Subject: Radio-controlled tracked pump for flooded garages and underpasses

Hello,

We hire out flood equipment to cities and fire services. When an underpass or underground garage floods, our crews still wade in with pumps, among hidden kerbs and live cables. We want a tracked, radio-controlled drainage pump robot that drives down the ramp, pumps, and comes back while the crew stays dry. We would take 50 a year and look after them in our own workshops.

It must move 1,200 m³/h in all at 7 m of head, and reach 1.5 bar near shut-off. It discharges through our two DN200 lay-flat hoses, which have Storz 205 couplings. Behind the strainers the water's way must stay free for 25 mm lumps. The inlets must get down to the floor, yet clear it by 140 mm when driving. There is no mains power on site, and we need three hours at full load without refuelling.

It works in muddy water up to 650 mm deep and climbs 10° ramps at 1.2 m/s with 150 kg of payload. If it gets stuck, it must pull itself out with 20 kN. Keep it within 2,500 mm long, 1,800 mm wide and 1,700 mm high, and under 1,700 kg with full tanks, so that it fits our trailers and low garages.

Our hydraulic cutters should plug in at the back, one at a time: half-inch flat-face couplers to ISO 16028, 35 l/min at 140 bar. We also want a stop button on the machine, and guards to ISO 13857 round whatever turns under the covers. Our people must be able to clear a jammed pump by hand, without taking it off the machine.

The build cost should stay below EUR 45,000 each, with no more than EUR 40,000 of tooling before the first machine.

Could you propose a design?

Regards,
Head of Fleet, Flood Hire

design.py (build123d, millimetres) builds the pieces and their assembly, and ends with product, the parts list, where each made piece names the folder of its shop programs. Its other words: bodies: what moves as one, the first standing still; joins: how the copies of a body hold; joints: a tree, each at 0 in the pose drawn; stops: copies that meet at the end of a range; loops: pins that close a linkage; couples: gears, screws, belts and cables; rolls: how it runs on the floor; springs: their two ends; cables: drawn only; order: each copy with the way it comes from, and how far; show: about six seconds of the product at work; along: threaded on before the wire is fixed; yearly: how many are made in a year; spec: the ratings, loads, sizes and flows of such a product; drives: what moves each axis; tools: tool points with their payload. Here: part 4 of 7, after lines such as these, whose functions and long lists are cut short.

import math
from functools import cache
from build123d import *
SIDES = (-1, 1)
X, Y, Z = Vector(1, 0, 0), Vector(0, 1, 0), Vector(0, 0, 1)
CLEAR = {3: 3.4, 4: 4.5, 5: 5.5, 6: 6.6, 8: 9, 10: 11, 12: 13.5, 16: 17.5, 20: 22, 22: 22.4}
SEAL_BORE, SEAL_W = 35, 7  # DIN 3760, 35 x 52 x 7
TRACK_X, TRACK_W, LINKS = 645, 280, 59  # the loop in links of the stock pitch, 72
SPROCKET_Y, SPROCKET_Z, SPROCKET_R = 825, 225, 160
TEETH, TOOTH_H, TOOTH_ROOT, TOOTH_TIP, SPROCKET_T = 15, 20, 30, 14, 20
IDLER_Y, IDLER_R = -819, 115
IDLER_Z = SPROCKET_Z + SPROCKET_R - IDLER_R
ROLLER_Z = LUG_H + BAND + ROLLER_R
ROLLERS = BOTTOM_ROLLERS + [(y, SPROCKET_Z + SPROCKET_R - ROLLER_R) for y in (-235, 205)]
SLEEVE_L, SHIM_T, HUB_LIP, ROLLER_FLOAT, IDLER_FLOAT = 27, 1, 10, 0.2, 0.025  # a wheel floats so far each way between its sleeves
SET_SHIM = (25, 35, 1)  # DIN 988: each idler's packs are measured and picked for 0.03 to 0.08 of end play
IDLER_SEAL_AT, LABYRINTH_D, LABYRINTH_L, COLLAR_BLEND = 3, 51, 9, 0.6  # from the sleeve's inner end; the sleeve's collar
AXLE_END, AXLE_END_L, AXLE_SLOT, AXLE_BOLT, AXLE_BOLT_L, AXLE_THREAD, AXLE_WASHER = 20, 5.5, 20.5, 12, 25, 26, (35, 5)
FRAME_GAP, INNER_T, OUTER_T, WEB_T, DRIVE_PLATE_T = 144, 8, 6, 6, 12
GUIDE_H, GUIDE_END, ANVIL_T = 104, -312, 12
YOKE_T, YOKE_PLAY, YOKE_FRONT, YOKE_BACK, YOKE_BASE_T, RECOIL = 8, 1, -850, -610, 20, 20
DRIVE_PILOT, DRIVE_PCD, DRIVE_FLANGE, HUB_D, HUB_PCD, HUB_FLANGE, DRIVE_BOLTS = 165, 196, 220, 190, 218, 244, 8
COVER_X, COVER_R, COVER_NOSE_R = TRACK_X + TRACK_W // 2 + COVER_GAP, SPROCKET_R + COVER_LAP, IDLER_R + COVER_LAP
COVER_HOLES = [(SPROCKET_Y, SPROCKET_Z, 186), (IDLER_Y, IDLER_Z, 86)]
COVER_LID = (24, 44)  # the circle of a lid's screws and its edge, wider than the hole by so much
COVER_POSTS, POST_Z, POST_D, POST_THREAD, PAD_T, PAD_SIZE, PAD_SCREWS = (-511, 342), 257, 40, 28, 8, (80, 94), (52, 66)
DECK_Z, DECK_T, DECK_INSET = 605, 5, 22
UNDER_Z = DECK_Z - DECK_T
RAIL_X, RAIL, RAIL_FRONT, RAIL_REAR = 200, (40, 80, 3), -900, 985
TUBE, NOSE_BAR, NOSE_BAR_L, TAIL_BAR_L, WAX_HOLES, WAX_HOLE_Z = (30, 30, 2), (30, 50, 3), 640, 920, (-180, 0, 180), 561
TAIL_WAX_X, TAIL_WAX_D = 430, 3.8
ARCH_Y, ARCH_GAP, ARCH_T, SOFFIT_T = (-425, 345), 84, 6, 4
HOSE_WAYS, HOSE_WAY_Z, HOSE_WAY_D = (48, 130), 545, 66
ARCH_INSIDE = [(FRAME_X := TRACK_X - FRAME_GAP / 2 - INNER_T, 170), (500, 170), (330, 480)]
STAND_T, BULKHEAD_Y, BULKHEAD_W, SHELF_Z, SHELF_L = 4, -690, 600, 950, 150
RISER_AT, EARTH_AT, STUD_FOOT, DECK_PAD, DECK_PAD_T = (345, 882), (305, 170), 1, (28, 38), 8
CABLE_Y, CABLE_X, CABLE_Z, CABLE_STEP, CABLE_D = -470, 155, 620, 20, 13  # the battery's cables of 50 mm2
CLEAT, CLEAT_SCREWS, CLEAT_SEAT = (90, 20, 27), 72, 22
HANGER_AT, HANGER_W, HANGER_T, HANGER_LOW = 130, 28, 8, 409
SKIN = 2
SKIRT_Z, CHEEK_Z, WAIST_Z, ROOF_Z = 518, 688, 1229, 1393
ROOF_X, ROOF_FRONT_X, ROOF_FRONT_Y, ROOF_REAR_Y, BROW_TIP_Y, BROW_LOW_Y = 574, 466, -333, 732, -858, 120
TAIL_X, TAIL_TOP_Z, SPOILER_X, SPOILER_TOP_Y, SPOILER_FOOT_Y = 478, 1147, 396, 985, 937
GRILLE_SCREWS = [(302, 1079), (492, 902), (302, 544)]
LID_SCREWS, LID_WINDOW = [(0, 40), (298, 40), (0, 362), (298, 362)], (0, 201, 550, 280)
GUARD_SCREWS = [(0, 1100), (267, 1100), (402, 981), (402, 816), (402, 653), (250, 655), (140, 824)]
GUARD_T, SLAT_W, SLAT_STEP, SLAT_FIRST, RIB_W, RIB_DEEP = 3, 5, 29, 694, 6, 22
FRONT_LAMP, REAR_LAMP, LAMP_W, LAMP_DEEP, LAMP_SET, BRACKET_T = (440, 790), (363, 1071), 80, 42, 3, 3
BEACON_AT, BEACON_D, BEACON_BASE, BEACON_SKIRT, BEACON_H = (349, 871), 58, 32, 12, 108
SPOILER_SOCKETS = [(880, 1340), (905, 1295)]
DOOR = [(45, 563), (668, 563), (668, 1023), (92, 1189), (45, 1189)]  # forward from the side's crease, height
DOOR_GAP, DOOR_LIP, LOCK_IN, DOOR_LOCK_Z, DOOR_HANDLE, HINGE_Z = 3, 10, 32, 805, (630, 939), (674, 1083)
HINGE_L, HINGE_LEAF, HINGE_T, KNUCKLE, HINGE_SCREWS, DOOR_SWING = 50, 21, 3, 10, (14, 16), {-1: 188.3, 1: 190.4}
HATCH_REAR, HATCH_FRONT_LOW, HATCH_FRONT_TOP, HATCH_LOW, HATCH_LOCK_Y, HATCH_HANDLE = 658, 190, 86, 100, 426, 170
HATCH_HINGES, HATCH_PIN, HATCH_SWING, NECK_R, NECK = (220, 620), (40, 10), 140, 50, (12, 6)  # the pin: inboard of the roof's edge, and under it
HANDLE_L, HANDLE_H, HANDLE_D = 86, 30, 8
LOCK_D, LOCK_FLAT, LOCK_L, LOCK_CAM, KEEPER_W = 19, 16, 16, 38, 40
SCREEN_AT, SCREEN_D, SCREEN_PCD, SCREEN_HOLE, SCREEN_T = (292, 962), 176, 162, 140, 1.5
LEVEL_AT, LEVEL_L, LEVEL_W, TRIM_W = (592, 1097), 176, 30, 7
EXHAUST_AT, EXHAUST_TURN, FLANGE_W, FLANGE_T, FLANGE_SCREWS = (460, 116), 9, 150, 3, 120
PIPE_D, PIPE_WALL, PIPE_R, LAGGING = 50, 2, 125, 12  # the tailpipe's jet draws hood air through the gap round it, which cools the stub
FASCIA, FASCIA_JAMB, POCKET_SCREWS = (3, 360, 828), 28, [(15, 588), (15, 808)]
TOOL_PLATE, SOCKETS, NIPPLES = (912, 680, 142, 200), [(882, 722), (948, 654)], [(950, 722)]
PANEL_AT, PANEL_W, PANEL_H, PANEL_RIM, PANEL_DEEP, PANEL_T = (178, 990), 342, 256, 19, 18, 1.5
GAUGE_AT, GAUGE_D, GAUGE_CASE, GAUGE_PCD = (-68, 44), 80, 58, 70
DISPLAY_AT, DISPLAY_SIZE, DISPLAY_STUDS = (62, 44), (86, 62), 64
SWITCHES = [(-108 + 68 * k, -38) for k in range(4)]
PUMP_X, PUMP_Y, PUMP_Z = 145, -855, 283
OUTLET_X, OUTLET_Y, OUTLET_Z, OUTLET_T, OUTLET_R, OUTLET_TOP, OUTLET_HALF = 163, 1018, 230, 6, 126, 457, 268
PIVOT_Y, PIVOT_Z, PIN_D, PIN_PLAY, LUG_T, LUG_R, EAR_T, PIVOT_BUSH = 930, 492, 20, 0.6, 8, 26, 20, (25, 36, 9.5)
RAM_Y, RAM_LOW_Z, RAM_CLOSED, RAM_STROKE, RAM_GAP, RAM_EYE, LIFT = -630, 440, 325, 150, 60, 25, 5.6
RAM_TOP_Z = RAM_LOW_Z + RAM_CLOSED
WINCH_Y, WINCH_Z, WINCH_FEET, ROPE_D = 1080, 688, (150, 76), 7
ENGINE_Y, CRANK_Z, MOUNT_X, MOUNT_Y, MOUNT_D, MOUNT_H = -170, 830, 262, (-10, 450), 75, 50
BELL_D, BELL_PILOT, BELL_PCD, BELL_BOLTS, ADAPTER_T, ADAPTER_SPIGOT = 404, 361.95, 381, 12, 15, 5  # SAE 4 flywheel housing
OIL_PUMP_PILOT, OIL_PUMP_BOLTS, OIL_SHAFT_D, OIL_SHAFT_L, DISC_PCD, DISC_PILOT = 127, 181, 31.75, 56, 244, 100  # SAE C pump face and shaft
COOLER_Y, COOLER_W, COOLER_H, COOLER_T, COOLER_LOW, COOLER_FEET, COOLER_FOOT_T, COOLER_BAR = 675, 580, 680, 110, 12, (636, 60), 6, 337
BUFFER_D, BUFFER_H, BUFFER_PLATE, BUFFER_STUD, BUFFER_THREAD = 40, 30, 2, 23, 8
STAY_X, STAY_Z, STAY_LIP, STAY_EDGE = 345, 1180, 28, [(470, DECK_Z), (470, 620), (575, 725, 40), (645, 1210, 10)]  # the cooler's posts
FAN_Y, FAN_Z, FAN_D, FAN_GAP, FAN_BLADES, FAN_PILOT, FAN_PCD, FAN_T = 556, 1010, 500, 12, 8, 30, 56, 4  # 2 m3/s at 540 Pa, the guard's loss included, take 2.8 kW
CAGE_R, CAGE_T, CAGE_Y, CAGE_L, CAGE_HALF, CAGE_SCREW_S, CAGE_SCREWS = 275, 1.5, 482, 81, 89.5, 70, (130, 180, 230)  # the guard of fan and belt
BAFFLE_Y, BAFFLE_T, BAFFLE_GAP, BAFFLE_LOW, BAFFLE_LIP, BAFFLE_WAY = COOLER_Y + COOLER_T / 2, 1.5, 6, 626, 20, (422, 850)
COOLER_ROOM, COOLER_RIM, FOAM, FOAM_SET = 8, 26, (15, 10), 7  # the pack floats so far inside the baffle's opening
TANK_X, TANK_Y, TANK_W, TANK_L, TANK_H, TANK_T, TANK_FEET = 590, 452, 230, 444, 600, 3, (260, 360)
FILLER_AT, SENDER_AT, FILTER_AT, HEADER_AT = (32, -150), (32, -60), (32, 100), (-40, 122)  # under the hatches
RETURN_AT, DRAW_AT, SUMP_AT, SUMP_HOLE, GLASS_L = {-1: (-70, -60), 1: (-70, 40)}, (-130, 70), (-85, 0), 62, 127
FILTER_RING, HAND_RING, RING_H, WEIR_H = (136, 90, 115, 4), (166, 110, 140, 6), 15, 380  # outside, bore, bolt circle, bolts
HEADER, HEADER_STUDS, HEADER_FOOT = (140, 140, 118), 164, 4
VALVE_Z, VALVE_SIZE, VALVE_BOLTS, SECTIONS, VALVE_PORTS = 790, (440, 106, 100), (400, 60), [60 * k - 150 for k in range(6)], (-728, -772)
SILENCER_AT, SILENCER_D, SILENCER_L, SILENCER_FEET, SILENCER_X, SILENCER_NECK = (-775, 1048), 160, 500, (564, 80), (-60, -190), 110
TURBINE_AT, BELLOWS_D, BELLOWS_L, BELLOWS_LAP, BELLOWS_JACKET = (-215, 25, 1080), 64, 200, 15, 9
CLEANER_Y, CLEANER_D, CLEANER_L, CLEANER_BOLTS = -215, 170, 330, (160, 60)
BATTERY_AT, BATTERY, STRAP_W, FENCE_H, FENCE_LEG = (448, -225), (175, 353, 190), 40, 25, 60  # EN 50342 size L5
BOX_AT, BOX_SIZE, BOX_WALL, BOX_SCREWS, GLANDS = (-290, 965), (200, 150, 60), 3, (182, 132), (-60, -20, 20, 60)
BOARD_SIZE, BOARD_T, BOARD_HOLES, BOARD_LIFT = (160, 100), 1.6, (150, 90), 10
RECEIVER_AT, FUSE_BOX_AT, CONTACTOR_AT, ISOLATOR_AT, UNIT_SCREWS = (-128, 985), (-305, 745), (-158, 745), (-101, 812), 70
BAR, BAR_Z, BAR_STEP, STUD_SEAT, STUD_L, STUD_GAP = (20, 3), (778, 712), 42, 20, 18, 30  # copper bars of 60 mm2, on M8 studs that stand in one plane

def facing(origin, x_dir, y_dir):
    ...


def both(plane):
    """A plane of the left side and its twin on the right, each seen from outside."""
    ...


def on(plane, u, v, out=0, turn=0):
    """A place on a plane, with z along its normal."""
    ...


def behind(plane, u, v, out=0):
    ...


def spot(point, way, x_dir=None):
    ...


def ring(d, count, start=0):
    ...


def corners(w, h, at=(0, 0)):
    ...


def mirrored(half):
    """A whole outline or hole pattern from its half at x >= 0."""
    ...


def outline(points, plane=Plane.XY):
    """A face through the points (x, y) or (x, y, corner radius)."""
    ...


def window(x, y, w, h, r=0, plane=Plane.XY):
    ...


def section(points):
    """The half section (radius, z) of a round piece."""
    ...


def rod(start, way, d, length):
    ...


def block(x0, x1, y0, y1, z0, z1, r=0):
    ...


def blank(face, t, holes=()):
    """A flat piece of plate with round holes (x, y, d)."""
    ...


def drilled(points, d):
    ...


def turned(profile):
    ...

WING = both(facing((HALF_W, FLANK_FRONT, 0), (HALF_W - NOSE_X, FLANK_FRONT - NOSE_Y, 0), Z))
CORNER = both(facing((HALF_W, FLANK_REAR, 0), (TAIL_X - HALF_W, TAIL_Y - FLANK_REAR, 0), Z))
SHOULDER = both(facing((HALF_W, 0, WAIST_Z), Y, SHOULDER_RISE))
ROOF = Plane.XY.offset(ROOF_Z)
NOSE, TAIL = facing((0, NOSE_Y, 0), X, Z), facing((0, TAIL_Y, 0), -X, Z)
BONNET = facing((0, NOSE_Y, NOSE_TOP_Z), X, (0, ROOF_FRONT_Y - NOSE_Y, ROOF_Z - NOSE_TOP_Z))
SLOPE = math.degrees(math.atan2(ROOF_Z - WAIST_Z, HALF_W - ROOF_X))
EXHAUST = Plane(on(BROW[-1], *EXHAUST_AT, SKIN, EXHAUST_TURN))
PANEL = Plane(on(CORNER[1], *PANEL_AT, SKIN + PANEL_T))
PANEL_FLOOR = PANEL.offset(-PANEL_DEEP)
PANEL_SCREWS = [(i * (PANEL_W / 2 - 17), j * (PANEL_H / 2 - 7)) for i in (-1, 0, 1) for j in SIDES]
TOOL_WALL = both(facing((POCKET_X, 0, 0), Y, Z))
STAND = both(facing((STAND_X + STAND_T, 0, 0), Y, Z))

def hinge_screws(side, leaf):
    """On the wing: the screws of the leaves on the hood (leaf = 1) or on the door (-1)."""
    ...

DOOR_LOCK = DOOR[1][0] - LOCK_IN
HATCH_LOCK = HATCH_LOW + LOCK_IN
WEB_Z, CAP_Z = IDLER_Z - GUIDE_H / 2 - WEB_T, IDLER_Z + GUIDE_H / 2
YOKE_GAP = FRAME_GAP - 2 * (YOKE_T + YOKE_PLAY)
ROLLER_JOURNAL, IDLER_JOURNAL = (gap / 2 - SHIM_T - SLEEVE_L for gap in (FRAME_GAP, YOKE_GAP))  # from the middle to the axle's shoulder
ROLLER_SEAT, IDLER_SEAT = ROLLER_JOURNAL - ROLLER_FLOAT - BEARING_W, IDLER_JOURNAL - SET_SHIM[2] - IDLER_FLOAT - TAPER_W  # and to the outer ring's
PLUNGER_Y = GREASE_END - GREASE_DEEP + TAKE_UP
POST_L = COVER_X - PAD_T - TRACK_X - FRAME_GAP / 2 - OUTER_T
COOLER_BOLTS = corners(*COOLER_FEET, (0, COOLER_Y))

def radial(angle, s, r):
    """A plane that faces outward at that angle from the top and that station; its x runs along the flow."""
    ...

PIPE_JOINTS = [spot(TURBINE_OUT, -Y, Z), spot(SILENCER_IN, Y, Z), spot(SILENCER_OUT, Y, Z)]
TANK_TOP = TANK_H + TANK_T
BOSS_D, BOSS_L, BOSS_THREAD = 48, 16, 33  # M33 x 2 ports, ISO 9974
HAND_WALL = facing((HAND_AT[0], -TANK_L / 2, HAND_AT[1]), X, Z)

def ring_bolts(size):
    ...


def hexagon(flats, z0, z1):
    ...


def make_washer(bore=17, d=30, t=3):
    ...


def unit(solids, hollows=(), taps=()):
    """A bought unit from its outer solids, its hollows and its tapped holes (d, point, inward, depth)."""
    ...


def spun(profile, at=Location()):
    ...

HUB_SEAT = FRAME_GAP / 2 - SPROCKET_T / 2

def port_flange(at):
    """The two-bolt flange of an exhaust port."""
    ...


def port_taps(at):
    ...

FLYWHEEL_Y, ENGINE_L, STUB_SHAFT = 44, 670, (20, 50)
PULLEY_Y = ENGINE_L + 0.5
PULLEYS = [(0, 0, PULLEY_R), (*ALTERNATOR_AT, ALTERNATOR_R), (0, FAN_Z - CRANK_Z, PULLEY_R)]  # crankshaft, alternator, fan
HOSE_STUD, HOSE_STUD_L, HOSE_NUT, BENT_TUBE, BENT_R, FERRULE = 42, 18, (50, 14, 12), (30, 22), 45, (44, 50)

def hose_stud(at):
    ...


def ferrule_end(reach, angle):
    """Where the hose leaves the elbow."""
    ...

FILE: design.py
def make_hose_elbow(reach, angle):
    """A swivel nut, a bent tube and the ferrule that is crimped on the hose."""
    end, (flats, below, above) = ferrule_end(reach, angle), HOSE_NUT
    with BuildPart() as tube:
        with BuildLine():
            FilletPolyline((0, 0, 0), (0, 0, reach), end.position, radius=BENT_R)
        with BuildSketch():
            Circle(BENT_TUBE[0] / 2)
            Circle(BENT_TUBE[1] / 2, mode=Mode.SUBTRACT)
        sweep()
    nut = hexagon(flats, -below, above).cut(rod((0, 0, 0), -Z, HOSE_STUD, below), rod((0, 0, 0), Z, BENT_TUBE[0] - 2, above))
    return unit([tube.part, nut, end * Pos(0, 0, -FERRULE[1]) * make_washer(BENT_TUBE[0] - 2, *FERRULE)])


# Oil pump: z runs forward from the adapter plate and y is up. It is the only one, and it swings to no flow when no section asks for any.
OIL_PORTS = dict(suction=(40, -140, 170), signal=(0, 110, 246), drain=(40, 104, 80))
PRESSURE_PORT = spot((-103, VALVE_Z - CRANK_Z, 130), -X, Z)


def make_oil_pump():
    with BuildSketch() as ears:
        SlotOverall(OIL_PUMP_BOLTS + 40, 50)
        Circle(80)
    pilot = OIL_PUMP_PILOT / 2 - 0.025
    ports = [block(-38, 20, -182, -80, 128, 212, 12), *hose_stud(PRESSURE_PORT)]
    ports += [rod(p, way, d, 40) for p, way, d in zip(OIL_PORTS.values(), (-X, -Z, -Y), (70, 16, 27))]
    solids = [Solid.extrude(ears.faces()[0], Z * 20), spun([(0, -12), (pilot - 1, -12), (pilot, -11), (pilot, 0), (0, 0)]),
              block(-72, 72, -82, 82, 15, 150, 22), block(-85, 85, -88, 88, 135, 235, 14), block(-30, 30, 80, 135, 120, 230, 6), *ports]
    return unit(solids, [rod(Z * -12, Z, OIL_SHAFT_D + 0.1, 60), rod(Z * 48, Z, 100.2, 100),
                         *(rod((x, y, 0), Z, CLEAR[16], 20) for x, y in ring(OIL_PUMP_BOLTS, 2))])


def make_oil_pump_shaft():
    return unit([rod(Z * -OIL_SHAFT_L, Z, OIL_SHAFT_D, 130), rod(Z * 48.1, Z, 100, 99.8), block(10, 19.3, -3.97, 3.97, 2 - OIL_SHAFT_L, -14)])


def make_mount_plate():
    return unit([rod((0, 0, 0), Z, MOUNT_D - 0.6, 3), rod((0, 0, 0), -Z, 12, 37)])


def make_mount_rubber():
    return unit([rod(Z * 3, Z, MOUNT_D, MOUNT_H - 6)])


def make_buffer_foot():
    return unit([rod((0, 0, 0), Z, BUFFER_D - 0.6, BUFFER_PLATE), rod((0, 0, 0), -Z, 8, BUFFER_STUD)])


def buffer_bush():
    return rod(Z * BUFFER_H, -Z, 12.5, BUFFER_THREAD + 1)


def make_buffer_rubber():
    return unit([rod(Z * BUFFER_PLATE, Z, BUFFER_D, BUFFER_H - 2 * BUFFER_PLATE)], [buffer_bush()])


BUFFER_TAPS = [(8, (0, 0, BUFFER_H), -Z, BUFFER_THREAD)]


def make_buffer_head():
    return unit([rod(Z * BUFFER_H, -Z, BUFFER_D - 0.6, BUFFER_PLATE), buffer_bush()], taps=BUFFER_TAPS)


# Cooler pack, about the deck under its middle. It stands on four rubber buffers and two more stay its top.
# The air passes the oil cooler and then the radiator, each over the whole face.
# 2 m3/s at 45 C carry 2.2 kW/K: 13 kW from the oil at 68 C warm them by 6 K, and 38 kW from the coolant at 85 C by 17 K more.
FAN_AT = Vector(0, FAN_Y - COOLER_Y, FAN_Z - DECK_Z)
COOLER_PORTS = dict(water_in=(-262, -110, 625), water_out=(-262, -110, 225), oil_in=(262, -110, 230), oil_out=(310, 0, 652), vent=(-305, 0, 665))
TOOL_RETURNS = [(262, 75, z) for z in (80, 117)]
CAGES = [spot((0, CAGE_Y, FAN_Z), Y, Z * -s) for s in SIDES]
CAGE_BOLTS = [at * radial(angle, CAGE_SCREW_S, CAGE_R).location for at in CAGES for angle in CAGE_SCREWS]
COOLER_TAPS = [(6, at.position - Vector(0, COOLER_Y, DECK_Z), -Plane(at).z_dir, 11) for at in CAGE_BOLTS]
COOLER_TAPS += [(8, (s * (STAY_X - BUFFER_H), 0, STAY_Z - DECK_Z), X * -s, BUFFER_STUD + 3) for s in SIDES]

def make_cooler():
    w, t, plenum = COOLER_W / 2, COOLER_T / 2, 35
    low, seat, rim = COOLER_LOW, BUFFER_H + COOLER_FOOT_T, t - FOAM_SET
    tanks = [block(s * (w - 28) - 28, s * (w - 28) + 28, -t, t, low, COOLER_H, 6) for s in SIDES]
    feet = [block(s * (w + 20) - 28, s * (w + 20) + 28, -t, t - 5, BUFFER_H, seat) for s in SIDES]
    bosses = [rod(at, way, BUFFER_D, 30) for _, at, way, _ in COOLER_TAPS[-2:]]
    flange = block(-w - COOLER_RIM, w + COOLER_RIM, rim - 6, rim, seat - 1, COOLER_H + COOLER_RIM).cut(block(10 - w, w - 10, -t, t, 0, COOLER_H - 8))
    rails = [block(50 - w, w - 50, -t, t, z, z + 20) for z in (low, COOLER_H - 20)]
    shroud = [block(5 - w, w - 5, -t - plenum, 6 - t, low + 14, COOLER_H - 4), rod(FAN_AT - Y * 16, Y, 2 * CAGE_R, 26),
              rod(FAN_AT - Y * 16, Y, FAN_D + 2 * FAN_GAP + 6, 50)]
    fins = [block(58 - w, w - 58, t - 12, t, z, z + 7) for z in range(46, COOLER_H - 25, 16)]
    core = unit([block(50 - w, w - 50, 4 - t, t - 4, low + 10, COOLER_H - 10), *tanks, *feet, *bosses, flange, *rails, *shroud],
                [rod(FAN_AT - Y * 16, Y, FAN_D + 2 * FAN_GAP, 50), block(7 - w, w - 7, 2 - t - plenum, -t, low + 16, COOLER_H - 6), *fins,
                 *(rod((x, y - COOLER_Y, BUFFER_H), Z, CLEAR[8], COOLER_FOOT_T) for x, y in COOLER_BOLTS)], COOLER_TAPS)
    ports = [rod(p, way, d, 60) for p, way, d in zip(COOLER_PORTS.values(), (Y, Y, Y, -X, X), (38, 38, 36, 36, 10))] + [rod(p, -Y, 26, 30) for p in TOOL_RETURNS]
    bar = [block(10 - w, w - 10, t - 6, t + 3, COOLER_BAR - 12, COOLER_BAR + 12), *(spot((125 * k, t, COOLER_BAR), Y) * hexagon(13, 0, 8) for k in (-2, -1, 1, 2))]
    return unit([core, *ports, *bar])


# Header tank, about the middle of its underside; its ports face -x and its cap lies toward +x
HEADER_PORTS = dict(vent=(-HEADER[0] / 2 - 15, -30, 95), fill=(-HEADER[0] / 2 - 15, 30, 22))


def make_header_tank():
    w, l, h = HEADER
    cap = spun([(0, -2), (17, -2), (17, 6), (24, 6), (24, 14), (22, 16), (0, 16)], Pos(w / 2 - 26, 0, h))
    ports = [rod(p, X, d, 24) for p, d in zip(HEADER_PORTS.values(), (10, 19))]
    return unit([block(-w / 2, w / 2, -l / 2, l / 2, 2, h, 8), block(-20, 20, -HEADER_STUDS / 2 - 12, HEADER_STUDS / 2 + 12, 0, HEADER_FOOT), cap, *ports],
                [rod((0, s * HEADER_STUDS / 2, 0), Z, CLEAR[8] + 1, HEADER_FOOT) for s in SIDES])


# Valve bank, about the middle of its back: z points forward and y up
VALVE_TAPS = [(10, (x, y, 0), Z, 24) for x, y in corners(*VALVE_BOLTS)]
VALVE_LOW, VALVE_PLUG = VALVE_Z - VALVE_SIZE[2] / 2 - 32, (-195, VALVE_SIZE[2] / 2 + 68, 56)
VALVE_SIGNAL = (VALVE_SIZE[0] / 2 - 20, VALVE_SIZE[2] / 2 + 16, 50)
VALVE_ENDS = [spot((s * (VALVE_SIZE[0] / 2 + 32), 0, BULKHEAD_Y - STAND_T - VALVE_PORTS[1]), X * s, -Z) for s in SIDES]  # pressure in, return out
VALVE_GAUGE = (VALVE_SIZE[0] / 2 + 16, 36, 26)


def make_valve_bank():
    w, deep, h = VALVE_SIZE[0] / 2, VALVE_SIZE[1], VALVE_SIZE[2] / 2
    depths = [BULKHEAD_Y - STAND_T - y for y in VALVE_PORTS]
    slices = [block(x - 29, x + 29, -h, h, 0, deep, 3) for x in SECTIONS] + [block(s * (w - 20) - 20, s * (w - 20) + 20, -h, h, 0, deep, 3) for s in SIDES]
    coils = [rod((x, h, z), Y, 38, 56) for x in SECTIONS for z in depths]
    fittings = [spot((x, -h, z), -Y) * hexagon(27, 0, 32) for x in SECTIONS for z in depths] + [solid for at in VALVE_ENDS for solid in hose_stud(at)]
    fittings += [spot(VALVE_SIGNAL, -Y) * hexagon(17, 0, 18), spot(VALVE_GAUGE, -X) * hexagon(17, 0, 18)]
    reliefs = [Pos(x, y) * hexagon(22, deep, deep + 26) for x in SECTIONS for y in (-24, 24)] + [Pos(20 - w, 0) * hexagon(30, deep, deep + 40)]
    duct = block(VALVE_PLUG[0], -VALVE_PLUG[0] - 25, h + 54, h + 80, 26, 86, 3)
    return unit([block(5 - w, w - 5, 5 - h, h - 5, 0, deep - 5), duct, *slices, *coils, *fittings, *reliefs], taps=VALVE_TAPS)


SILENCER_PORTS = [Pos(0, *SILENCER_AT).inverse() * at for at in PIPE_JOINTS[1:]]
SILENCER_TAPS = [tap for at in SILENCER_PORTS for tap in port_taps(at)]


def make_silencer():
    """Its jacket of mineral wool and foil keeps the skin under 120 C."""
    r, half, low = SILENCER_D / 2 + LAGGING, SILENCER_L / 2 + LAGGING, SHELF_Z - SILENCER_AT[1]
    can = spun([(0, -half), (r - 10, -half), (r, 10 - half), (r, half - 10), (r - 10, half), (0, half)], spot((0, 0, 0), X))
    feet = [b for s in SIDES for b in (block(s * half - 32, s * half + 32, -55, 55, low, low + 4),
                                       block(s * (half - 28) - 2, s * (half - 28) + 2, -55, 55, low, -40))]
    necks = [solid for at in SILENCER_PORTS for solid in (port_flange(at), rod(at.position, -Y, PIPE_D + 2 * LAGGING, SILENCER_NECK))]
    bores = [rod(at.position, -Y, PIPE_D - 2 * PIPE_WALL, SILENCER_NECK) for at in SILENCER_PORTS]
    return unit([can, *feet, *necks], [*bores, *(rod((x, y, low), Z, CLEAR[8], 4) for x, y in corners(*SILENCER_FEET))], SILENCER_TAPS)


def make_exhaust_bellows():
    """Two plies round an interlocked liner, which are drawn as one wall"""
    neck, crest, bore, cuff = PIPE_D / 2 + 2.2, BELLOWS_D / 2, PIPE_D / 2 + 0.2, 25
    folds = [(r, z + k) for z in range(cuff, BELLOWS_L - cuff, 10) for r, k in ((neck, 2), (crest, 3), (crest, 7), (neck, 8))]
    return turned([(bore, 0), (neck, 0), *folds, (neck, BELLOWS_L), (bore, BELLOWS_L)])


def make_bellows_lagging():
    return make_washer(BELLOWS_D, BELLOWS_D + 2 * BELLOWS_JACKET, BELLOWS_L - 10)


# Air cleaner, about the middle of its bracket: z points to the door and x rearward
CLEANER_TAPS = [(8, (x, y, 0), Z, 16) for x, y in corners(*CLEANER_BOLTS)]
CLEANER_OUT = CLEANER_D / 2 + 15


def make_air_cleaner():
    r, half = CLEANER_D / 2, CLEANER_L / 2
    can = spun([(0, -half), (r - 20, -half), (r, 16 - half), (r, 70 - half), (r + 4, 70 - half), (r + 4, 84 - half), (r, 84 - half), (r, half - 12),
                (r - 12, half), (32, half), (32, half + 30), (0, half + 30)], spot(Z * CLEANER_OUT, X))
    return unit([can, block(-100, 100, -45, 45, 0, 36), rod((100, 0, CLEANER_OUT), Z, 90, 220)], [rod((100, 0, CLEANER_OUT + 100), Z, 82, 120)], CLEANER_TAPS)


BATTERY_POLES = [(55, s * 145, BATTERY[2]) for s in SIDES]


def make_battery():
    w, l, h = BATTERY
    return unit([block(-w / 2, w / 2, -l / 2, l / 2, 0, h, 4)], [block(25, w, s * 150 - 35, s * 150 + 35, h - 22, h)
            for s in SIDES]).fuse(*(rod(p, -Z, 18, 23) for p in BATTERY_POLES))


FUSE_H, CHARGE_FUSE = 26, 34


def make_battery_fuse():
    """It is clamped on the plus pole; z = 0 is the pole's top. The alternator's fuse lies beside the main one."""
    return unit([block(-16, 16, -16, 16, -18, FUSE_H - 2, 3), block(-CHARGE_FUSE - 16, 17, -17, 17, 1, FUSE_H, 3)], [rod((0, 0, 0), -Z, 18, 18)])


# Control box, about the middle of its back, with y up
BOX_TAPS = ([(4, (x, y, BOX_SIZE[2]), -Z, 14) for x, y in corners(*BOX_SCREWS)] + [(3, (x, y, BOARD_LIFT), -Z, 8) for x, y in corners(*BOARD_HOLES)]
            + [(6, (x, y, 0), Z, 9) for x, y in corners(BOX_SIZE[0] - 50, BOX_SIZE[1] - 30)])
GLAND_OUT = 17


def make_control_box():
    w, h, deep = BOX_SIZE
    shell = Solid.extrude(window(0, 0, w, h, 8), Z * deep).cut(Solid.extrude(window(0, 0, w - 2 * BOX_WALL,
            h - 2 * BOX_WALL, 5, Plane.XY.offset(BOX_WALL)), Z * deep))
    bosses = [rod((x, y, 1), Z, {3: 7, 4: 15, 6: 12}[d], {3: BOARD_LIFT, 4: deep, 6: BOARD_LIFT + 1}[d] - 1) for d, (x, y, _), *_ in BOX_TAPS]
    pads = [rod((x, -h / 2, GLAND_OUT), Y, 24, 8) for x in GLANDS]
    return unit([shell, *bosses, *pads], [rod((x, -h / 2, GLAND_OUT), Y, 16, 8) for x in GLANDS], BOX_TAPS)


def make_control_lid():
    return blank(window(0, 0, *BOX_SIZE[:2], 8), 4, drilled(corners(*BOX_SCREWS), CLEAR[4]))


UNIT_TAPS = [(6, (0, s * UNIT_SCREWS / 2, 0), Z, 12) for s in SIDES]
AERIAL_SOCKET = (25, 70, 21)


def make_receiver():
    return unit([block(-45, 45, -55, 55, 0, 42, 5), rod(AERIAL_SOCKET, -Y, 10, 16), rod((0, -54, 21), -Y, 22, 20)], taps=UNIT_TAPS)


# The power studs in (y, z): the battery's, the feed bar's three from the isolator on, and the stop bar's two from the contactor on
FEED_STUDS = [(CONTACTOR_AT[0] + k * BAR_STEP, BAR_Z[0]) for k in (1, 0, -1)]
STOP_STUDS = [(y, BAR_Z[1]) for y, _ in FEED_STUDS[1:]]
BATTERY_STUD = (FEED_STUDS[0][0] + STUD_GAP, BAR_Z[0])
ISOLATOR_STUDS, CONTACTOR_STUDS, FUSE_STUDS = ([(at[0] - y, z - at[1], STUD_SEAT) for y, z in studs] for at, studs in (
    (ISOLATOR_AT, (BATTERY_STUD, FEED_STUDS[0])), (CONTACTOR_AT, (FEED_STUDS[1], STOP_STUDS[0])), (FUSE_BOX_AT, (FEED_STUDS[2], STOP_STUDS[1]))))


def power_unit(solids, studs):
    return unit([*solids, *(rod(p, Z, 8, STUD_L) for p in studs)], taps=UNIT_TAPS)


def make_fuse_box():
    return power_unit([block(-90, 90, -50, 50, 0, 40, 4), block(-86, 86, -46, 46, 34, 62, 5), block(-118, -80, -46, 46, 0, STUD_SEAT, 2)], FUSE_STUDS)


def make_isolator():
    """Ribs below its studs keep the two lugs apart and from turning."""
    ribs = [block(x0, x1, -59, -45, 10, STUD_SEAT + 8) for x0, x1 in ((-29, -26.3), (-3.7, 3.7), (26.3, 29))]
    case = [block(-29, 29, -60, 46, 0, STUD_SEAT, 2), block(-29, 29, -21, 46, 10, 44, 5), *ribs]
    return power_unit([*case, rod((0, 13, 40), Z, 50, 14), block(-7, 7, -15, 41, 50, 76, 3)], ISOLATOR_STUDS)


def make_stop_contactor():
    return power_unit([block(-26, 26, -45, 45, 0, STUD_SEAT, 2), rod(Z * 16, Z, 42, 54)], CONTACTOR_STUDS)


def make_busbar(count):
    """It lies along x from its first hole. Its coat insulates it, and is masked under the nuts."""
    length = (count - 1) * BAR_STEP
    return blank(window(length / 2, 0, length + BAR[0] + 4, BAR[0], 3), BAR[1], [(k * BAR_STEP, 0, 8.5) for k in range(count)])


def make_flange_nut():
    with BuildPart() as nut:
        add(hexagon(13, 0, 8))
        revolve(section([(0, 0), (8.95, 0), (8.95, 1.2), (6.5, 2.3), (0, 2.3)]), Axis.Z)
        Hole(4)
    return nut.part


def make_stud_cap():
    """It grips the nut's flange."""
    return turned([(8.7, 0), (10.3, 0), (10.3, 17), (9, 20), (0, 20), (0, 18.5), (8, 18.5), (8.7, 16.5)])


def make_cable_cleat():
    """It is sold in two halves, which are drawn as one"""
    w, deep, h = CLEAT
    ways = [rod((k * CABLE_STEP, -deep / 2, CABLE_Z - DECK_Z), Y, CABLE_D, deep) for k in (-1, 0, 1)]
    holes = [hole for s in SIDES for x in [s * CLEAT_SCREWS / 2] for hole in (rod(X * x, Z, CLEAR[6], h), rod((x, 0, CLEAT_SEAT), Z, 11, h))]
    return unit([block(-w / 2, w / 2, -deep / 2, deep / 2, 0, h, 1.5)], ways + holes)


LUG_MOUTH, LUG_PALM = (0, 48, 8), 3


def make_cable_lug():
    palm = Solid.extrude(window(0, 7, 22, 36, 8), Z * LUG_PALM)
    return unit([palm, rod(LUG_MOUTH, -Y, CABLE_D + 1, 30)], [rod((0, 0, 0), Z, CLEAR[8] + 1, LUG_PALM)])


def tank_fitting(profile, tube_d=0, tube_l=0):
    """A fitting for a tank boss, and the tube that reaches down from it."""
    tube = [(0, -tube_l), (tube_d / 2, -tube_l)] if tube_l else []
    return turned([*tube, (tube_d / 2, -14), (BOSS_THREAD / 2, -14), (BOSS_THREAD / 2, 0), *profile])


def make_filler_cap():
    return tank_fitting([(26, 0), (26, 20), (40, 22), (40, 46), (34, 52), (0, 52)])


def make_drain_plug():
    return unit([tank_fitting([(20, 0), (20, 4), (0, 4)]), hexagon(27, 0, 15)])


def make_return_fitting():
    """Its tube ends under the surface."""
    return tank_fitting([(24, 0), (24, 56), (20, 60), (0, 60)], 22, 400)


FILTER_FLANGE, FILTER_PORT = 8, (-70, 0, 34)


def make_return_filter():
    """The bowl hangs in the tank; the element lifts out under the screw cap, through the hatch."""
    bowl, flange = FILTER_RING[1] / 2 - 1, FILTER_RING[0] / 2 - 1
    body = spun([(0, -420), (22, -420), (22, -300), (bowl, -290), (bowl, 0), (flange, 0), (flange, FILTER_FLANGE), (44, FILTER_FLANGE),
                 (44, 50), (46, 50), (46, 58), (44, 60), (0, 60)])
    return unit([body, rod(FILTER_PORT, X, 42, 40), hexagon(32, 58, 70)], [rod((x, y, 0), Z, CLEAR[8], FILTER_FLANGE) for x, y in ring_bolts(FILTER_RING)])


def make_level_sender():
    return tank_fitting([(24, 0), (24, 18), (0, 18)], 12, 520)


def make_draw_fitting():
    return turned([(3, -14), (BOSS_THREAD / 2, -14), (BOSS_THREAD / 2, 0), (23, 0), (23, 12), (7, 12), (7, 40), (3, 40)])


def make_level_glass():
    return unit([block(-17, 17, -GLASS_L / 2 - 16, GLASS_L / 2 + 16, 0, 22, 6), *(rod((0, s * GLASS_L / 2, 1), -Z, 12, 21) for s in SIDES)],
                [block(-6, 6, -45, 45, 18, 22)])


LAMP_TAPS = [(8, (0, 0, 0), Z, 16)]


def make_lamp_body():
    fins = [block(x - 2, x + 2, -LAMP_W, LAMP_W, 0, 12) for x in (-30, -20, 20, 30)]
    return unit([Solid.extrude(window(0, 0, LAMP_W, LAMP_W, 10), Z * LAMP_DEEP)],
                [Solid.extrude(window(0, 0, LAMP_W - 10, LAMP_W - 10, 14, Plane.XY.offset(LAMP_DEEP - 8)), Z * 8), *fins], LAMP_TAPS)


def make_lamp_lens():
    cups = [spun([(0, -6), (3, -6), (8.5, 0), (0, 0)], Pos(x, y, LAMP_DEEP)) for x, y in [(0, 0), *ring(48, 8)]]
    return unit([Solid.extrude(window(0, 0, LAMP_W - 10, LAMP_W - 10, 14, Plane.XY.offset(LAMP_DEEP - 8)), Z * 8)], cups)


def make_beacon_base():
    r = BEACON_D / 2
    ribs = [block(r - 5, r, -2, 2, 4, BEACON_BASE - 6).rotate(Axis.Z, 45 * k) for k in range(8)]
    return unit([spun([(0, 0), (r + 5, 0), (r + 5, 5), (r - 3, 7), (r - 3, BEACON_BASE - 7), (r, BEACON_BASE - 7), (r, BEACON_BASE), (0, BEACON_BASE)]), *ribs],
                taps=LAMP_TAPS)


def make_beacon_lens():
    """With a fluted skirt to grip, and prism rings round the lamp."""
    r, top = BEACON_D / 2, BEACON_BASE + BEACON_SKIRT
    rings = [(r - 4.7 - 0.25 * k + out, top + 6 * k + up) for k in range(1, 8) for out, up in ((0, 0), (0.8, 3))]
    lens = spun([(0, BEACON_BASE), (r, BEACON_BASE), (r, top - 5), (r - 4.5, top), *rings, (22.5, top + 48), (22, BEACON_H, 8), (0, BEACON_H)])
    return unit([lens], [rod((x, y, BEACON_BASE + 1), Z, 5, BEACON_SKIRT) for x, y in ring(BEACON_D + 2, 16)])


def panel_device(profile, length=30):
    """Something with an M22 x 1.5 neck behind its bezel."""
    return spun([(0, -length), (11, -length), (11, 0), *profile])


def make_pilot_lamp():
    return unit([panel_device([(14, 0), (13, 3), (9, 3), (7, 7), (0, 8)])])


def make_key_switch():
    """With its key, and the spare one that hangs from it on a ring."""
    key_ring = spot((0, -19, 28), Z) * Solid.make_torus(11, 1)
    spare = [block(-1.25, 1.25, -47, -27, 18, 38, 1), block(-1, 1, -72, -46, 24, 32)]
    return unit([panel_device([(16, 0), (15, 8), (0, 8)]), block(-2.5, 2.5, -12, 12, 7, 36, 2), key_ring, *spare])


def make_push_switch():
    return unit([panel_device([(13, 0), (12, 3), (9, 3), (9, 5), (0, 5)])])


def make_stop_button():
    return unit([panel_device([(14, 0), (14, 10), (9, 10), (9, 16), (16, 17), (16, 27), (11, 32), (0, 33)], 40)])


def make_panel_socket():
    return unit([panel_device([(13, 0), (13, 8), (10, 8), (10, 40), (6, 46), (0, 46)], 16)])


def make_antenna():
    """It stands outside the steel hood, and looks astern to the operator."""
    return unit([panel_device([(15, 0), (14, 8), (0, 9)], 16)])


def make_gauge_case():
    r = GAUGE_CASE / 2
    case = spun([(0, -46), (6.5, -46), (6.5, -28), (r, -28), (r, 0), (GAUGE_D / 2, 0), (GAUGE_D / 2, 2), (r + 1, 2),
                 (r + 1, 9), (r - 4, 9), (r - 4, 5), (r - 2, 5), (r - 2, 4), (0, 4)])
    return unit([case], [rod((x, y, 0), Z, CLEAR[4], 2) for x, y in ring(GAUGE_PCD, 3, 90)])


def make_gauge_dial():
    ticks = [block(19, 25, -0.5, 0.5, 4.5, 5).rotate(Axis.Z, 225 - 27 * k) for k in range(11)]
    return unit([rod(Z * 4, Z, GAUGE_CASE - 4, 1), rod(Z * 4, Z, 6, 3), block(-6, 18, -0.9, 0.9, 5, 6.5).rotate(Axis.Z, 215)], ticks)


DISPLAY_TAPS = [(4, (s * DISPLAY_STUDS / 2, 0, 0), Z, 9) for s in SIDES]


def make_display():
    w, h = DISPLAY_SIZE
    keys = [rod((17 * k - 25.5, 12 - h / 2, 10), Z, 13, 4) for k in range(4)]
    return unit([Solid.extrude(window(0, 0, w, h, 7), Z * 12), block(-22, 22, -19, 19, -30, 0), *keys], [block(-30, 30, -8, 24, 11, 12)], DISPLAY_TAPS)


SOCKET_L, NIPPLE_L, SLEEVE_GROOVES = 82, 34, ((38, 4), (52, 1.5), (56, 1.5), (60, 1.5), (64, 1.5))


def make_tool_coupler(length):
    """A half-inch flat-face coupler, ISO 16028, on a bulkhead stem. The socket has a sliding sleeve with grooves to grip."""
    body = panel_device([(13, 0), (13, 14), (16, 14), (16, length - 1), (15, length), (0, length)], 26)
    grooves = [spun([(15, z), (17, z), (17, z + w), (15, z + w)]) for z, w in SLEEVE_GROOVES if z < length]
    return unit([body, hexagon(30, 0, 10)], [rod(Z * -26, Z, 12, 26), *grooves])


def make_dust_cap():
    tab = Solid.extrude(outline([(0, 24, 10), (-25, 0, 10), (0, -42, 5), (25, 0, 10)]), Z * 3)
    return unit([spun([(15.5, -14), (19, -14), (19, 1), (17, 3), (0, 3), (0, 0), (15.5, 0)]), tab])


def make_grommet(t):
    r = HOSE_WAY_D / 2
    return turned([(r - 4, -3), (r + 5, -3), (r + 5, 0), (r, 0), (r, t), (r + 5, t), (r + 5, t + 3), (r - 4, t + 3)])


def make_level_trim():
    with BuildPart() as trim:
        for grow, z0, z1 in ((2 * TRIM_W, -2, 0), (4, 0, SKIN), (2 * TRIM_W, SKIN, SKIN + 2)):
            with BuildSketch(Plane.XY.offset(z0)):
                SlotOverall(LEVEL_L + grow, LEVEL_W + grow, rotation=90)
                SlotOverall(LEVEL_L, LEVEL_W, rotation=90, mode=Mode.SUBTRACT)
            extrude(amount=z1 - z0)
    return trim.part


HANDLE_TAPS = [(4, (s * HANDLE_L / 2, 0, 0), Z, 12) for s in SIDES]


def make_handle():
    half, top = HANDLE_L / 2, HANDLE_H - HANDLE_D / 2
    with BuildPart() as handle:
        with BuildLine(Plane.XZ):
            FilletPolyline((-half, 0), (-half, top), (half, top), (half, 0), radius=9)
        with BuildSketch(), Locations((-half, 0)):
            Circle(HANDLE_D / 2)
        sweep()
        add([rod(at, Z, HANDLE_D + 5, 3) for _, at, *_ in HANDLE_TAPS])
    return unit([handle.part], taps=HANDLE_TAPS)


def make_hinge_leaf(fixed):
    """The pin lies along y, KNUCKLE / 2 above the door; the fixed leaf lies at +x."""
    way, r, third = (1 if fixed else -1), KNUCKLE / 2, HINGE_L / 6
    spans = [(-HINGE_L / 2, -third - 0.1), (third + 0.1, HINGE_L / 2)] if fixed else [(-third, third)]
    leaf = Solid.extrude(window(way * (HINGE_LEAF + r + 0.3) / 2, 0, HINGE_LEAF - r - 0.3, HINGE_L, 2), Z * HINGE_T)
    knuckles = [s for a, b in spans for s in (rod((0, a, r + 0.2), Y, KNUCKLE, b - a), block(*sorted((way, way * (r + 2))), a, b, 0.2, HINGE_T))]
    pin = [rod((0, -HINGE_L / 2, r + 0.2), Y, 4 if fixed else 4.1, HINGE_L)]
    sunk = [(0, 0), (CLEAR[4] / 2, 0), (CLEAR[4] / 2, HINGE_T - 2.23), (4.48, HINGE_T), (0, HINGE_T)]
    holes = [spun(sunk, Pos(way * HINGE_SCREWS[0], s * HINGE_SCREWS[1])) for s in SIDES]
    return unit([leaf, *knuckles, *pin], holes) if fixed else unit([leaf, *knuckles], holes + pin)


def make_hatch_pivot():
    """The roof's half of a concealed hinge; its pin lies along x, and y points outboard."""
    half = NECK[0] / 2
    return unit([block(half + 0.2, half + 20, -8, 8, -7, HATCH_PIN[1]), block(half + 0.2, half + 36, -28, 28, HATCH_PIN[1] - 3, HATCH_PIN[1]),
                 rod(X * -half, X, 6, 2 * half + 1)])


def make_hatch_knuckle():
    """A swan neck: it swings out round the roof's edge and lays the hatch back, clear of the fillers, until its arm stops under the roof."""
    (w, t), edge = NECK, Vector(0, *HATCH_PIN)
    arm = math.degrees(math.atan2(edge.Z, edge.Y) - math.asin(t / 2 / edge.length)) - HATCH_SWING
    hatch = Plane(edge, X, Z.rotate(Axis.X, -SLOPE))
    neck = Solid.revolve(window(0, NECK_R, w, t), 10 - arm, Axis.X).rotate(Axis.X, arm).split(hatch, Keep.BOTTOM)
    return unit([neck, block(-w / 2, w / 2, 0, NECK_R + 2, -t / 2, t / 2).rotate(Axis.X, arm), rod(X * -w / 2, X, 13, w),
                 hatch.location * block(-w / 2, w / 2, 8, 45, -4, 0)], [rod(X * -w / 2, X, 6.1, w)])


def make_lock_barrel():
    barrel = rod((0, 0, 0), -Z, LOCK_D, LOCK_L) & block(-20, 20, -LOCK_FLAT / 2, LOCK_FLAT / 2, -20, 0)
    return unit([barrel, spun([(0, 0), (12.5, 0), (12.5, 1.5), (11, 3), (0, 3)])], [rod(Z * 3, -Z, 13.1, 20)])


def make_lock_cam():
    root = -LOCK_L - 0.6
    cam = Solid.extrude(window((LOCK_CAM - 8) / 2, 0, LOCK_CAM + 8, 16, 5, Plane.XY.offset(root)), Z * -2)
    return unit([rod(Z * root, Z, 13, 3 - root), rod(Z * root, Z, 15, 0.5), cam, hexagon(8, root - 5, root - 2)], [block(-1.2, 1.2, -4, 4, -8, 3)])


# ---------------------------------------------------------------- Where each copy stands; the right side's copies come first


def sided(places):
    return [at for s in SIDES for at in places(s)]


def lengthwise(x, y=0, z=0):
    """For a plate drawn in (y, z), with its underside at x."""
    return spot((x, y, z), X, Y)


def lengthwise_pair(inner, t, y=0, z=0):
    return [lengthwise(-inner - t, y, z), lengthwise(inner, y, z)]


def crosswise(y, x=0, z=0):
    """For a plate drawn in (x, z), with its underside at y and its top toward the nose."""
    return spot((x, y, z), -Y, X)


def outward(side, x, y, z):
    return spot((side * x, y, z), X * side, Y * side)


def station(side, s=0, x=0, y=0):
    return spot((side * PUMP_X, PUMP_Y, PUMP_Z), Y, -X) * Pos(x, y, s)


def fixings(sets):
    """Screws and clinch nuts through covers: (plane, points, height under the head, height of the sheet's back)."""
    return ([on(plane, u, v, top) for plane, points, top, _ in sets for u, v in points],
            [behind(plane, u, v, back) for plane, points, _, back in sets for u, v in points])


FLIP, HERE = Rot(0, 180, 0), [Location()]
ARCHES = [crosswise(y + d) for y in ARCH_Y for d in (-ARCH_GAP / 2, ARCH_GAP / 2 + ARCH_T)]
WHEELS = [(s, y, z, FRAME_GAP) for s in SIDES for y, z in ROLLERS] + [(s, IDLER_Y, IDLER_Z, YOKE_GAP) for s in SIDES]
ROLLER_COUNT = 2 * len(ROLLERS)
WHEEL_WAYS = [Z if z > ROLLER_Z else -Z for _, _, z, _ in WHEELS[:ROLLER_COUNT]] + [-Y, -Y]  # where the mouths of its slots lie
# On the inner face of each plate that carries an axle, with that plate's thickness
WHEEL_ENDS = [(spot((s * TRACK_X + way * gap / 2, y, z), X * way, mouth), YOKE_T if gap == YOKE_GAP else OUTER_T if way == s else INNER_T)
              for (s, y, z, gap), mouth in zip(WHEELS, WHEEL_WAYS) for way in SIDES]
SLEEVES = [at * Pos(0, 0, -SHIM_T - SLEEVE_L) for at, _ in WHEEL_ENDS]
ROLLER_SLEEVES, IDLER_SLEEVES = SLEEVES[:2 * ROLLER_COUNT], SLEEVES[2 * ROLLER_COUNT:]
ROLLER_BEARINGS = [at * Pos(0, 0, ROLLER_SEAT - ROLLER_JOURNAL) for at in ROLLER_SLEEVES]
IDLER_BEARINGS = [at * Pos(0, 0, IDLER_SEAT - IDLER_JOURNAL) for at in IDLER_SLEEVES]
*ROLLER_BOLTS, RIGHT_OUTER, RIGHT_INNER, LEFT_INNER, LEFT_OUTER = (at * Pos(0, 0, t + AXLE_WASHER[1]) for at, t in WHEEL_ENDS)
DRIVES = [outward(s, TRACK_X - FRAME_GAP / 2, SPROCKET_Y, SPROCKET_Z) for s in SIDES]
TENSIONERS = [spot((s * TRACK_X, YOKE_BACK, IDLER_Z), Y, X * s) for s in SIDES]
PLUNGERS = [at * Pos(0, 0, PLUNGER_Y - YOKE_BACK) for at in TENSIONERS]
COVER = both(facing((COVER_X, 0, 0), Y, Z))
TANKS = [Location((s * TANK_X, TANK_Y, DECK_Z), (0, 0, 90 - 90 * s)) for s in SIDES]
TANK_DRAWS = [at * spot((-TANK_W / 2, *DRAW_AT), -X) for at in TANKS]
TANK_DRAINS = [at * Pos(*SUMP_AT) * FLIP for at in TANKS]
FILTER = TANKS[1] * Pos(*FILTER_AT, TANK_TOP + RING_H)
HAND_HOLE = TANKS[1] * HAND_WALL.location
HEADER_TANK = TANKS[0] * Pos(*HEADER_AT, TANK_TOP)
HEADER_FEET = [HEADER_TANK * Pos(0, s * HEADER_STUDS / 2) for s in SIDES]
EARTH = Pos(*EARTH_AT, DECK_Z) * Rot(0, 0, 180)
OUTLETS = [spot((s * OUTLET_X, OUTLET_Y + OUTLET_T, OUTLET_Z), Y, -X) for s in SIDES]
PINS = [(s * RAIL_X, PIVOT_Y, PIVOT_Z, RAIL[0], s) for s in SIDES] + [(0, RAM_Y, z, RAM_GAP, 1) for z in (RAM_LOW_Z, RAM_TOP_Z)]
pin_end = lambda x, y, z, gap, s: spot((x + s * (gap / 2 + LUG_T), y, z), X * s)
ENGINE = Pos(0, ENGINE_Y, CRANK_Z)
OIL_PUMP, VALVES = crosswise(ENGINE_Y - ADAPTER_T, 0, CRANK_Z), crosswise(BULKHEAD_Y - STAND_T, 0, VALVE_Z)
DISC = crosswise(ENGINE_Y + FLYWHEEL_Y, 0, CRANK_Z)
ALTERNATOR_HUB, FAN_HUB = (ENGINE * spot((x, PULLEY_Y, z), Y) for x, z, _ in PULLEYS[1:])
BAFFLE = crosswise(BAFFLE_Y + BAFFLE_T)
BUFFERS = [Pos(x, y, DECK_Z) for x, y in COOLER_BOLTS] + [outward(s, STAY_X - BUFFER_H, COOLER_Y, STAY_Z) for s in SIDES]
COOLER, SILENCER = Pos(0, COOLER_Y, DECK_Z), Pos(0, *SILENCER_AT)
CLEANER = on(STAND[1], CLEANER_Y, SCREEN_AT[1])
BOX, RECEIVER, FUSE_BOX, CONTACTOR, ISOLATOR = (on(STAND[-1], -y, z) for y, z in (BOX_AT, RECEIVER_AT, FUSE_BOX_AT, CONTACTOR_AT, ISOLATOR_AT))
power_stud = lambda y, z, layers=0: on(STAND[-1], -y, z, STUD_SEAT + layers * BAR[1])
TERMINALS = [power_stud(*BATTERY_STUD, 1), power_stud(*FEED_STUDS[0], 2), *(power_stud(*p, 1) for p in FEED_STUDS[1:] + STOP_STUDS)]
POWER_LUGS = [at * Location((0, 0, -LUG_PALM), (0, 0, 180)) for at in TERMINALS[:2]]  # the battery's cable and the starter's
WINCH = Pos(0, WINCH_Y, WINCH_Z)
LAMPS = [on(plane, s * u, z, -LAMP_SET - LAMP_DEEP) for plane, (u, z) in ((NOSE, FRONT_LAMP), (TAIL, REAR_LAMP)) for s in SIDES]
BEACON = on(ROOF, *BEACON_AT, SKIN)
LOCKS = [on(WING[s], -s * DOOR_LOCK, DOOR_LOCK_Z, SKIN, 90 + 90 * s) for s in SIDES] + [on(SHOULDER[s], s * HATCH_LOCK_Y, HATCH_LOCK, SKIN, -90) for s in SIDES]
HINGES = sided(lambda s: [on(WING[s], s * (DOOR_GAP / 2 - DOOR[0][0]), z, SKIN, 90 - 90 * s) for z in HINGE_Z])
HATCH_PIVOTS = sided(lambda s: [spot((s * (ROOF_X - HATCH_PIN[0]), y, ROOF_Z - HATCH_PIN[1]), Z, Y * -s) for y in HATCH_HINGES])
HANDLES = [on(WING[-1], *DOOR_HANDLE, SKIN, 90)] + [on(SHOULDER[s], s * HATCH_LOCK_Y, HATCH_HANDLE, SKIN) for s in SIDES]
TOOL_SOCKETS, TOOL_NIPPLES = (sided(lambda s: [on(TOOL_WALL[s], s * y, z, SKIN) for y, z in points]) for points in (SOCKETS, NIPPLES))
CAPPED = [*((TOOL_SOCKETS[k], SOCKET_L) for k in (0, 1, 3)), *((at, NIPPLE_L) for at in TOOL_NIPPLES)]
PANEL_SWITCHES = [on(PANEL_FLOOR, *p) for p in SWITCHES]

SPOILER_PLUGS = [outward(1, SPOILER_X + SKIN, y, z) for y, z in SPOILER_SOCKETS]
SCREEN = Plane(on(WING[1], -SCREEN_AT[0], SCREEN_AT[1], SKIN))
GAUGE = Plane(on(PANEL_FLOOR, *GAUGE_AT))
COVER_SCREWS, COVER_NUTS = fixings([(NOSE, mirrored(GRILLE_SCREWS), 2 * SKIN, 0), (BONNET, mirrored(LID_SCREWS), 2 * SKIN, 0),
                                    (TAIL, mirrored(GUARD_SCREWS), SKIN + GUARD_T, 0),
                                    (EXHAUST, corners(FLANGE_SCREWS, FLANGE_SCREWS), FLANGE_T, -SKIN),
                                    *((CORNER[s], [(s * u, z) for u, z in POCKET_SCREWS], 2 * SKIN, 0) for s in SIDES)])
hood_leaves, door_leaves = (fixings([(WING[s], hinge_screws(s, leaf), SKIN + HINGE_T, 0) for s in SIDES]) for leaf in (1, -1))
panel_fixings = fixings([(PANEL, PANEL_SCREWS, 0, -PANEL_T - SKIN)])
screen_fixings = fixings([(SCREEN, ring(SCREEN_PCD, 4), SCREEN_T, -SKIN)])
gauge_fixings = fixings([(GAUGE, ring(GAUGE_PCD, 3, 90), 2, -PANEL_T)])
lid_fixings = fixings([(COVER[s], [(s * y + u, z + v) for y, z, d in COVER_HOLES for u, v in ring(d + COVER_LID[0], 4, 45)], 2 * SKIN, 0) for s in SIDES])

PLACES = {
    # Chassis
    "Deck": [Pos(0, 0, UNDER_Z)],
    "Deck rail": [spot((s * RAIL_X, (RAIL_FRONT + RAIL_REAR) / 2, UNDER_Z - RAIL[1] / 2), Y, X) for s in SIDES],
    "Nose bar": [lengthwise(0, RAIL_FRONT - NOSE_BAR[0] / 2, UNDER_Z - NOSE_BAR[1] / 2)],
    "Wax screw": [crosswise(RAIL_FRONT - NOSE_BAR[0], x, WAX_HOLE_Z) for x in WAX_HOLES],
    "Tail screw": [spot((s * TAIL_WAX_X, RAIL_REAR + TUBE[0] / 2, UNDER_Z - TUBE[1]), -Z) for s in SIDES],
    "Tail bar": [lengthwise(0, RAIL_REAR + TUBE[0] / 2, UNDER_Z - TUBE[0] / 2)],
    "Arch": ARCHES,
    "Arch grommet": [at * Pos(s * x, HOSE_WAY_Z) for at in ARCHES for x in HOSE_WAYS for s in SIDES],
    "Deck grommet": [Pos(x, y, UNDER_Z) for x, y in mirrored([RISER_AT])],
    "Soffit": [Pos(0, y, 0) for y in ARCH_Y],
    "Inner plate": lengthwise_pair(FRAME_X, INNER_T),
    "Drive plate": lengthwise_pair(FRAME_X - DRIVE_PLATE_T, DRIVE_PLATE_T),
    "Outer plate": lengthwise_pair(TRACK_X + FRAME_GAP / 2, OUTER_T),
    "Frame web": [Pos(s * TRACK_X, 0, WEB_Z) for s in SIDES],
    "Frame cap": [Pos(s * TRACK_X, 0, CAP_Z) for s in SIDES],
    "Anvil": [crosswise(GUIDE_END, s * TRACK_X, IDLER_Z) for s in SIDES],
    "Cover post": sided(lambda s: [on(COVER[s], s * y, POST_Z, -PAD_T - POST_L) for y in COVER_POSTS]),
    "Cover pad": sided(lambda s: [on(COVER[s], s * y, POST_Z, -PAD_T) for y in COVER_POSTS]),
    "Pivot lug": sided(lambda s: [Pos(s * RAIL_X, 0, 0) * at for at in lengthwise_pair(RAIL[0] / 2, LUG_T, PIVOT_Y, PIVOT_Z)]),
    "Bulkhead": [crosswise(BULKHEAD_Y)],
    "Ram tower": lengthwise_pair(RAM_GAP / 2, LUG_T, RAM_Y, RAM_TOP_Z),
    "Electrics stand": [on(STAND[-1], 0, 0, -STAND_T)],
    "Cleaner stand": [on(STAND[1], 0, 0, -STAND_T)],
    "Right cooler post": [outward(-1, STAY_X, 0, 0)],
    "Left cooler post": [outward(1, STAY_X, 0, 0)],
    "Winch plate": [Pos(0, 0, DECK_Z)],
    "Hose hanger": [crosswise(RAIL_FRONT - TUBE[0] + 6, HANGER_AT) * FLIP],
    # Running gear
    "Track": [Pos(s * TRACK_X, 0, 0) for s in SIDES],
    "Drive case": DRIVES,
    "Drive hub": DRIVES,
    "Drive screw": [at * Pos(x, y, -INNER_T - DRIVE_PLATE_T) * FLIP for at in DRIVES for x, y in ring(DRIVE_PCD, DRIVE_BOLTS)],
    "Sprocket": [at * Pos(0, 0, HUB_SEAT) for at in DRIVES],
    "Sprocket screw": [at * Pos(x, y, HUB_SEAT + SPROCKET_T) for at in DRIVES for x, y in ring(HUB_PCD, DRIVE_BOLTS)],
    "Roller": [lengthwise(s * TRACK_X, y, z) for s, y, z, _ in WHEELS[:ROLLER_COUNT]],
    "Roller axle": [lengthwise(s * TRACK_X, y, z) for s, y, z, _ in WHEELS[:ROLLER_COUNT]],
    "Idler": [lengthwise(s * TRACK_X, IDLER_Y, IDLER_Z) for s in SIDES],
    "Idler axle": [outward(s, TRACK_X, IDLER_Y, IDLER_Z) for s in SIDES],
    "Wheel sleeve": ROLLER_SLEEVES,
    "Idler sleeve": [at * Pos(0, 0, SLEEVE_L) * FLIP for at in IDLER_SLEEVES],
    "Idler shim": [at * Pos(0, 0, -SET_SHIM[2]) for at in IDLER_SLEEVES],
    "Wheel bearing inner": ROLLER_BEARINGS,
    "Wheel bearing outer": ROLLER_BEARINGS,
    "Idler bearing cone": IDLER_BEARINGS,
    "Idler bearing cup": IDLER_BEARINGS,
    "Wheel seal": [at * Pos(0, 0, HUB_LIP) * FLIP for at in ROLLER_SLEEVES],
    "Idler seal": [at * Pos(0, 0, IDLER_SEAL_AT + k * SEAL_W) for at in IDLER_SLEEVES for k in range(2)],  # lips outward: grease passes, water doesn't
    "Wheel shim": [at * Pos(0, 0, -SHIM_T) for at, _ in WHEEL_ENDS],
    "Axle washer": [at * Pos(0, 0, t) for at, t in WHEEL_ENDS],
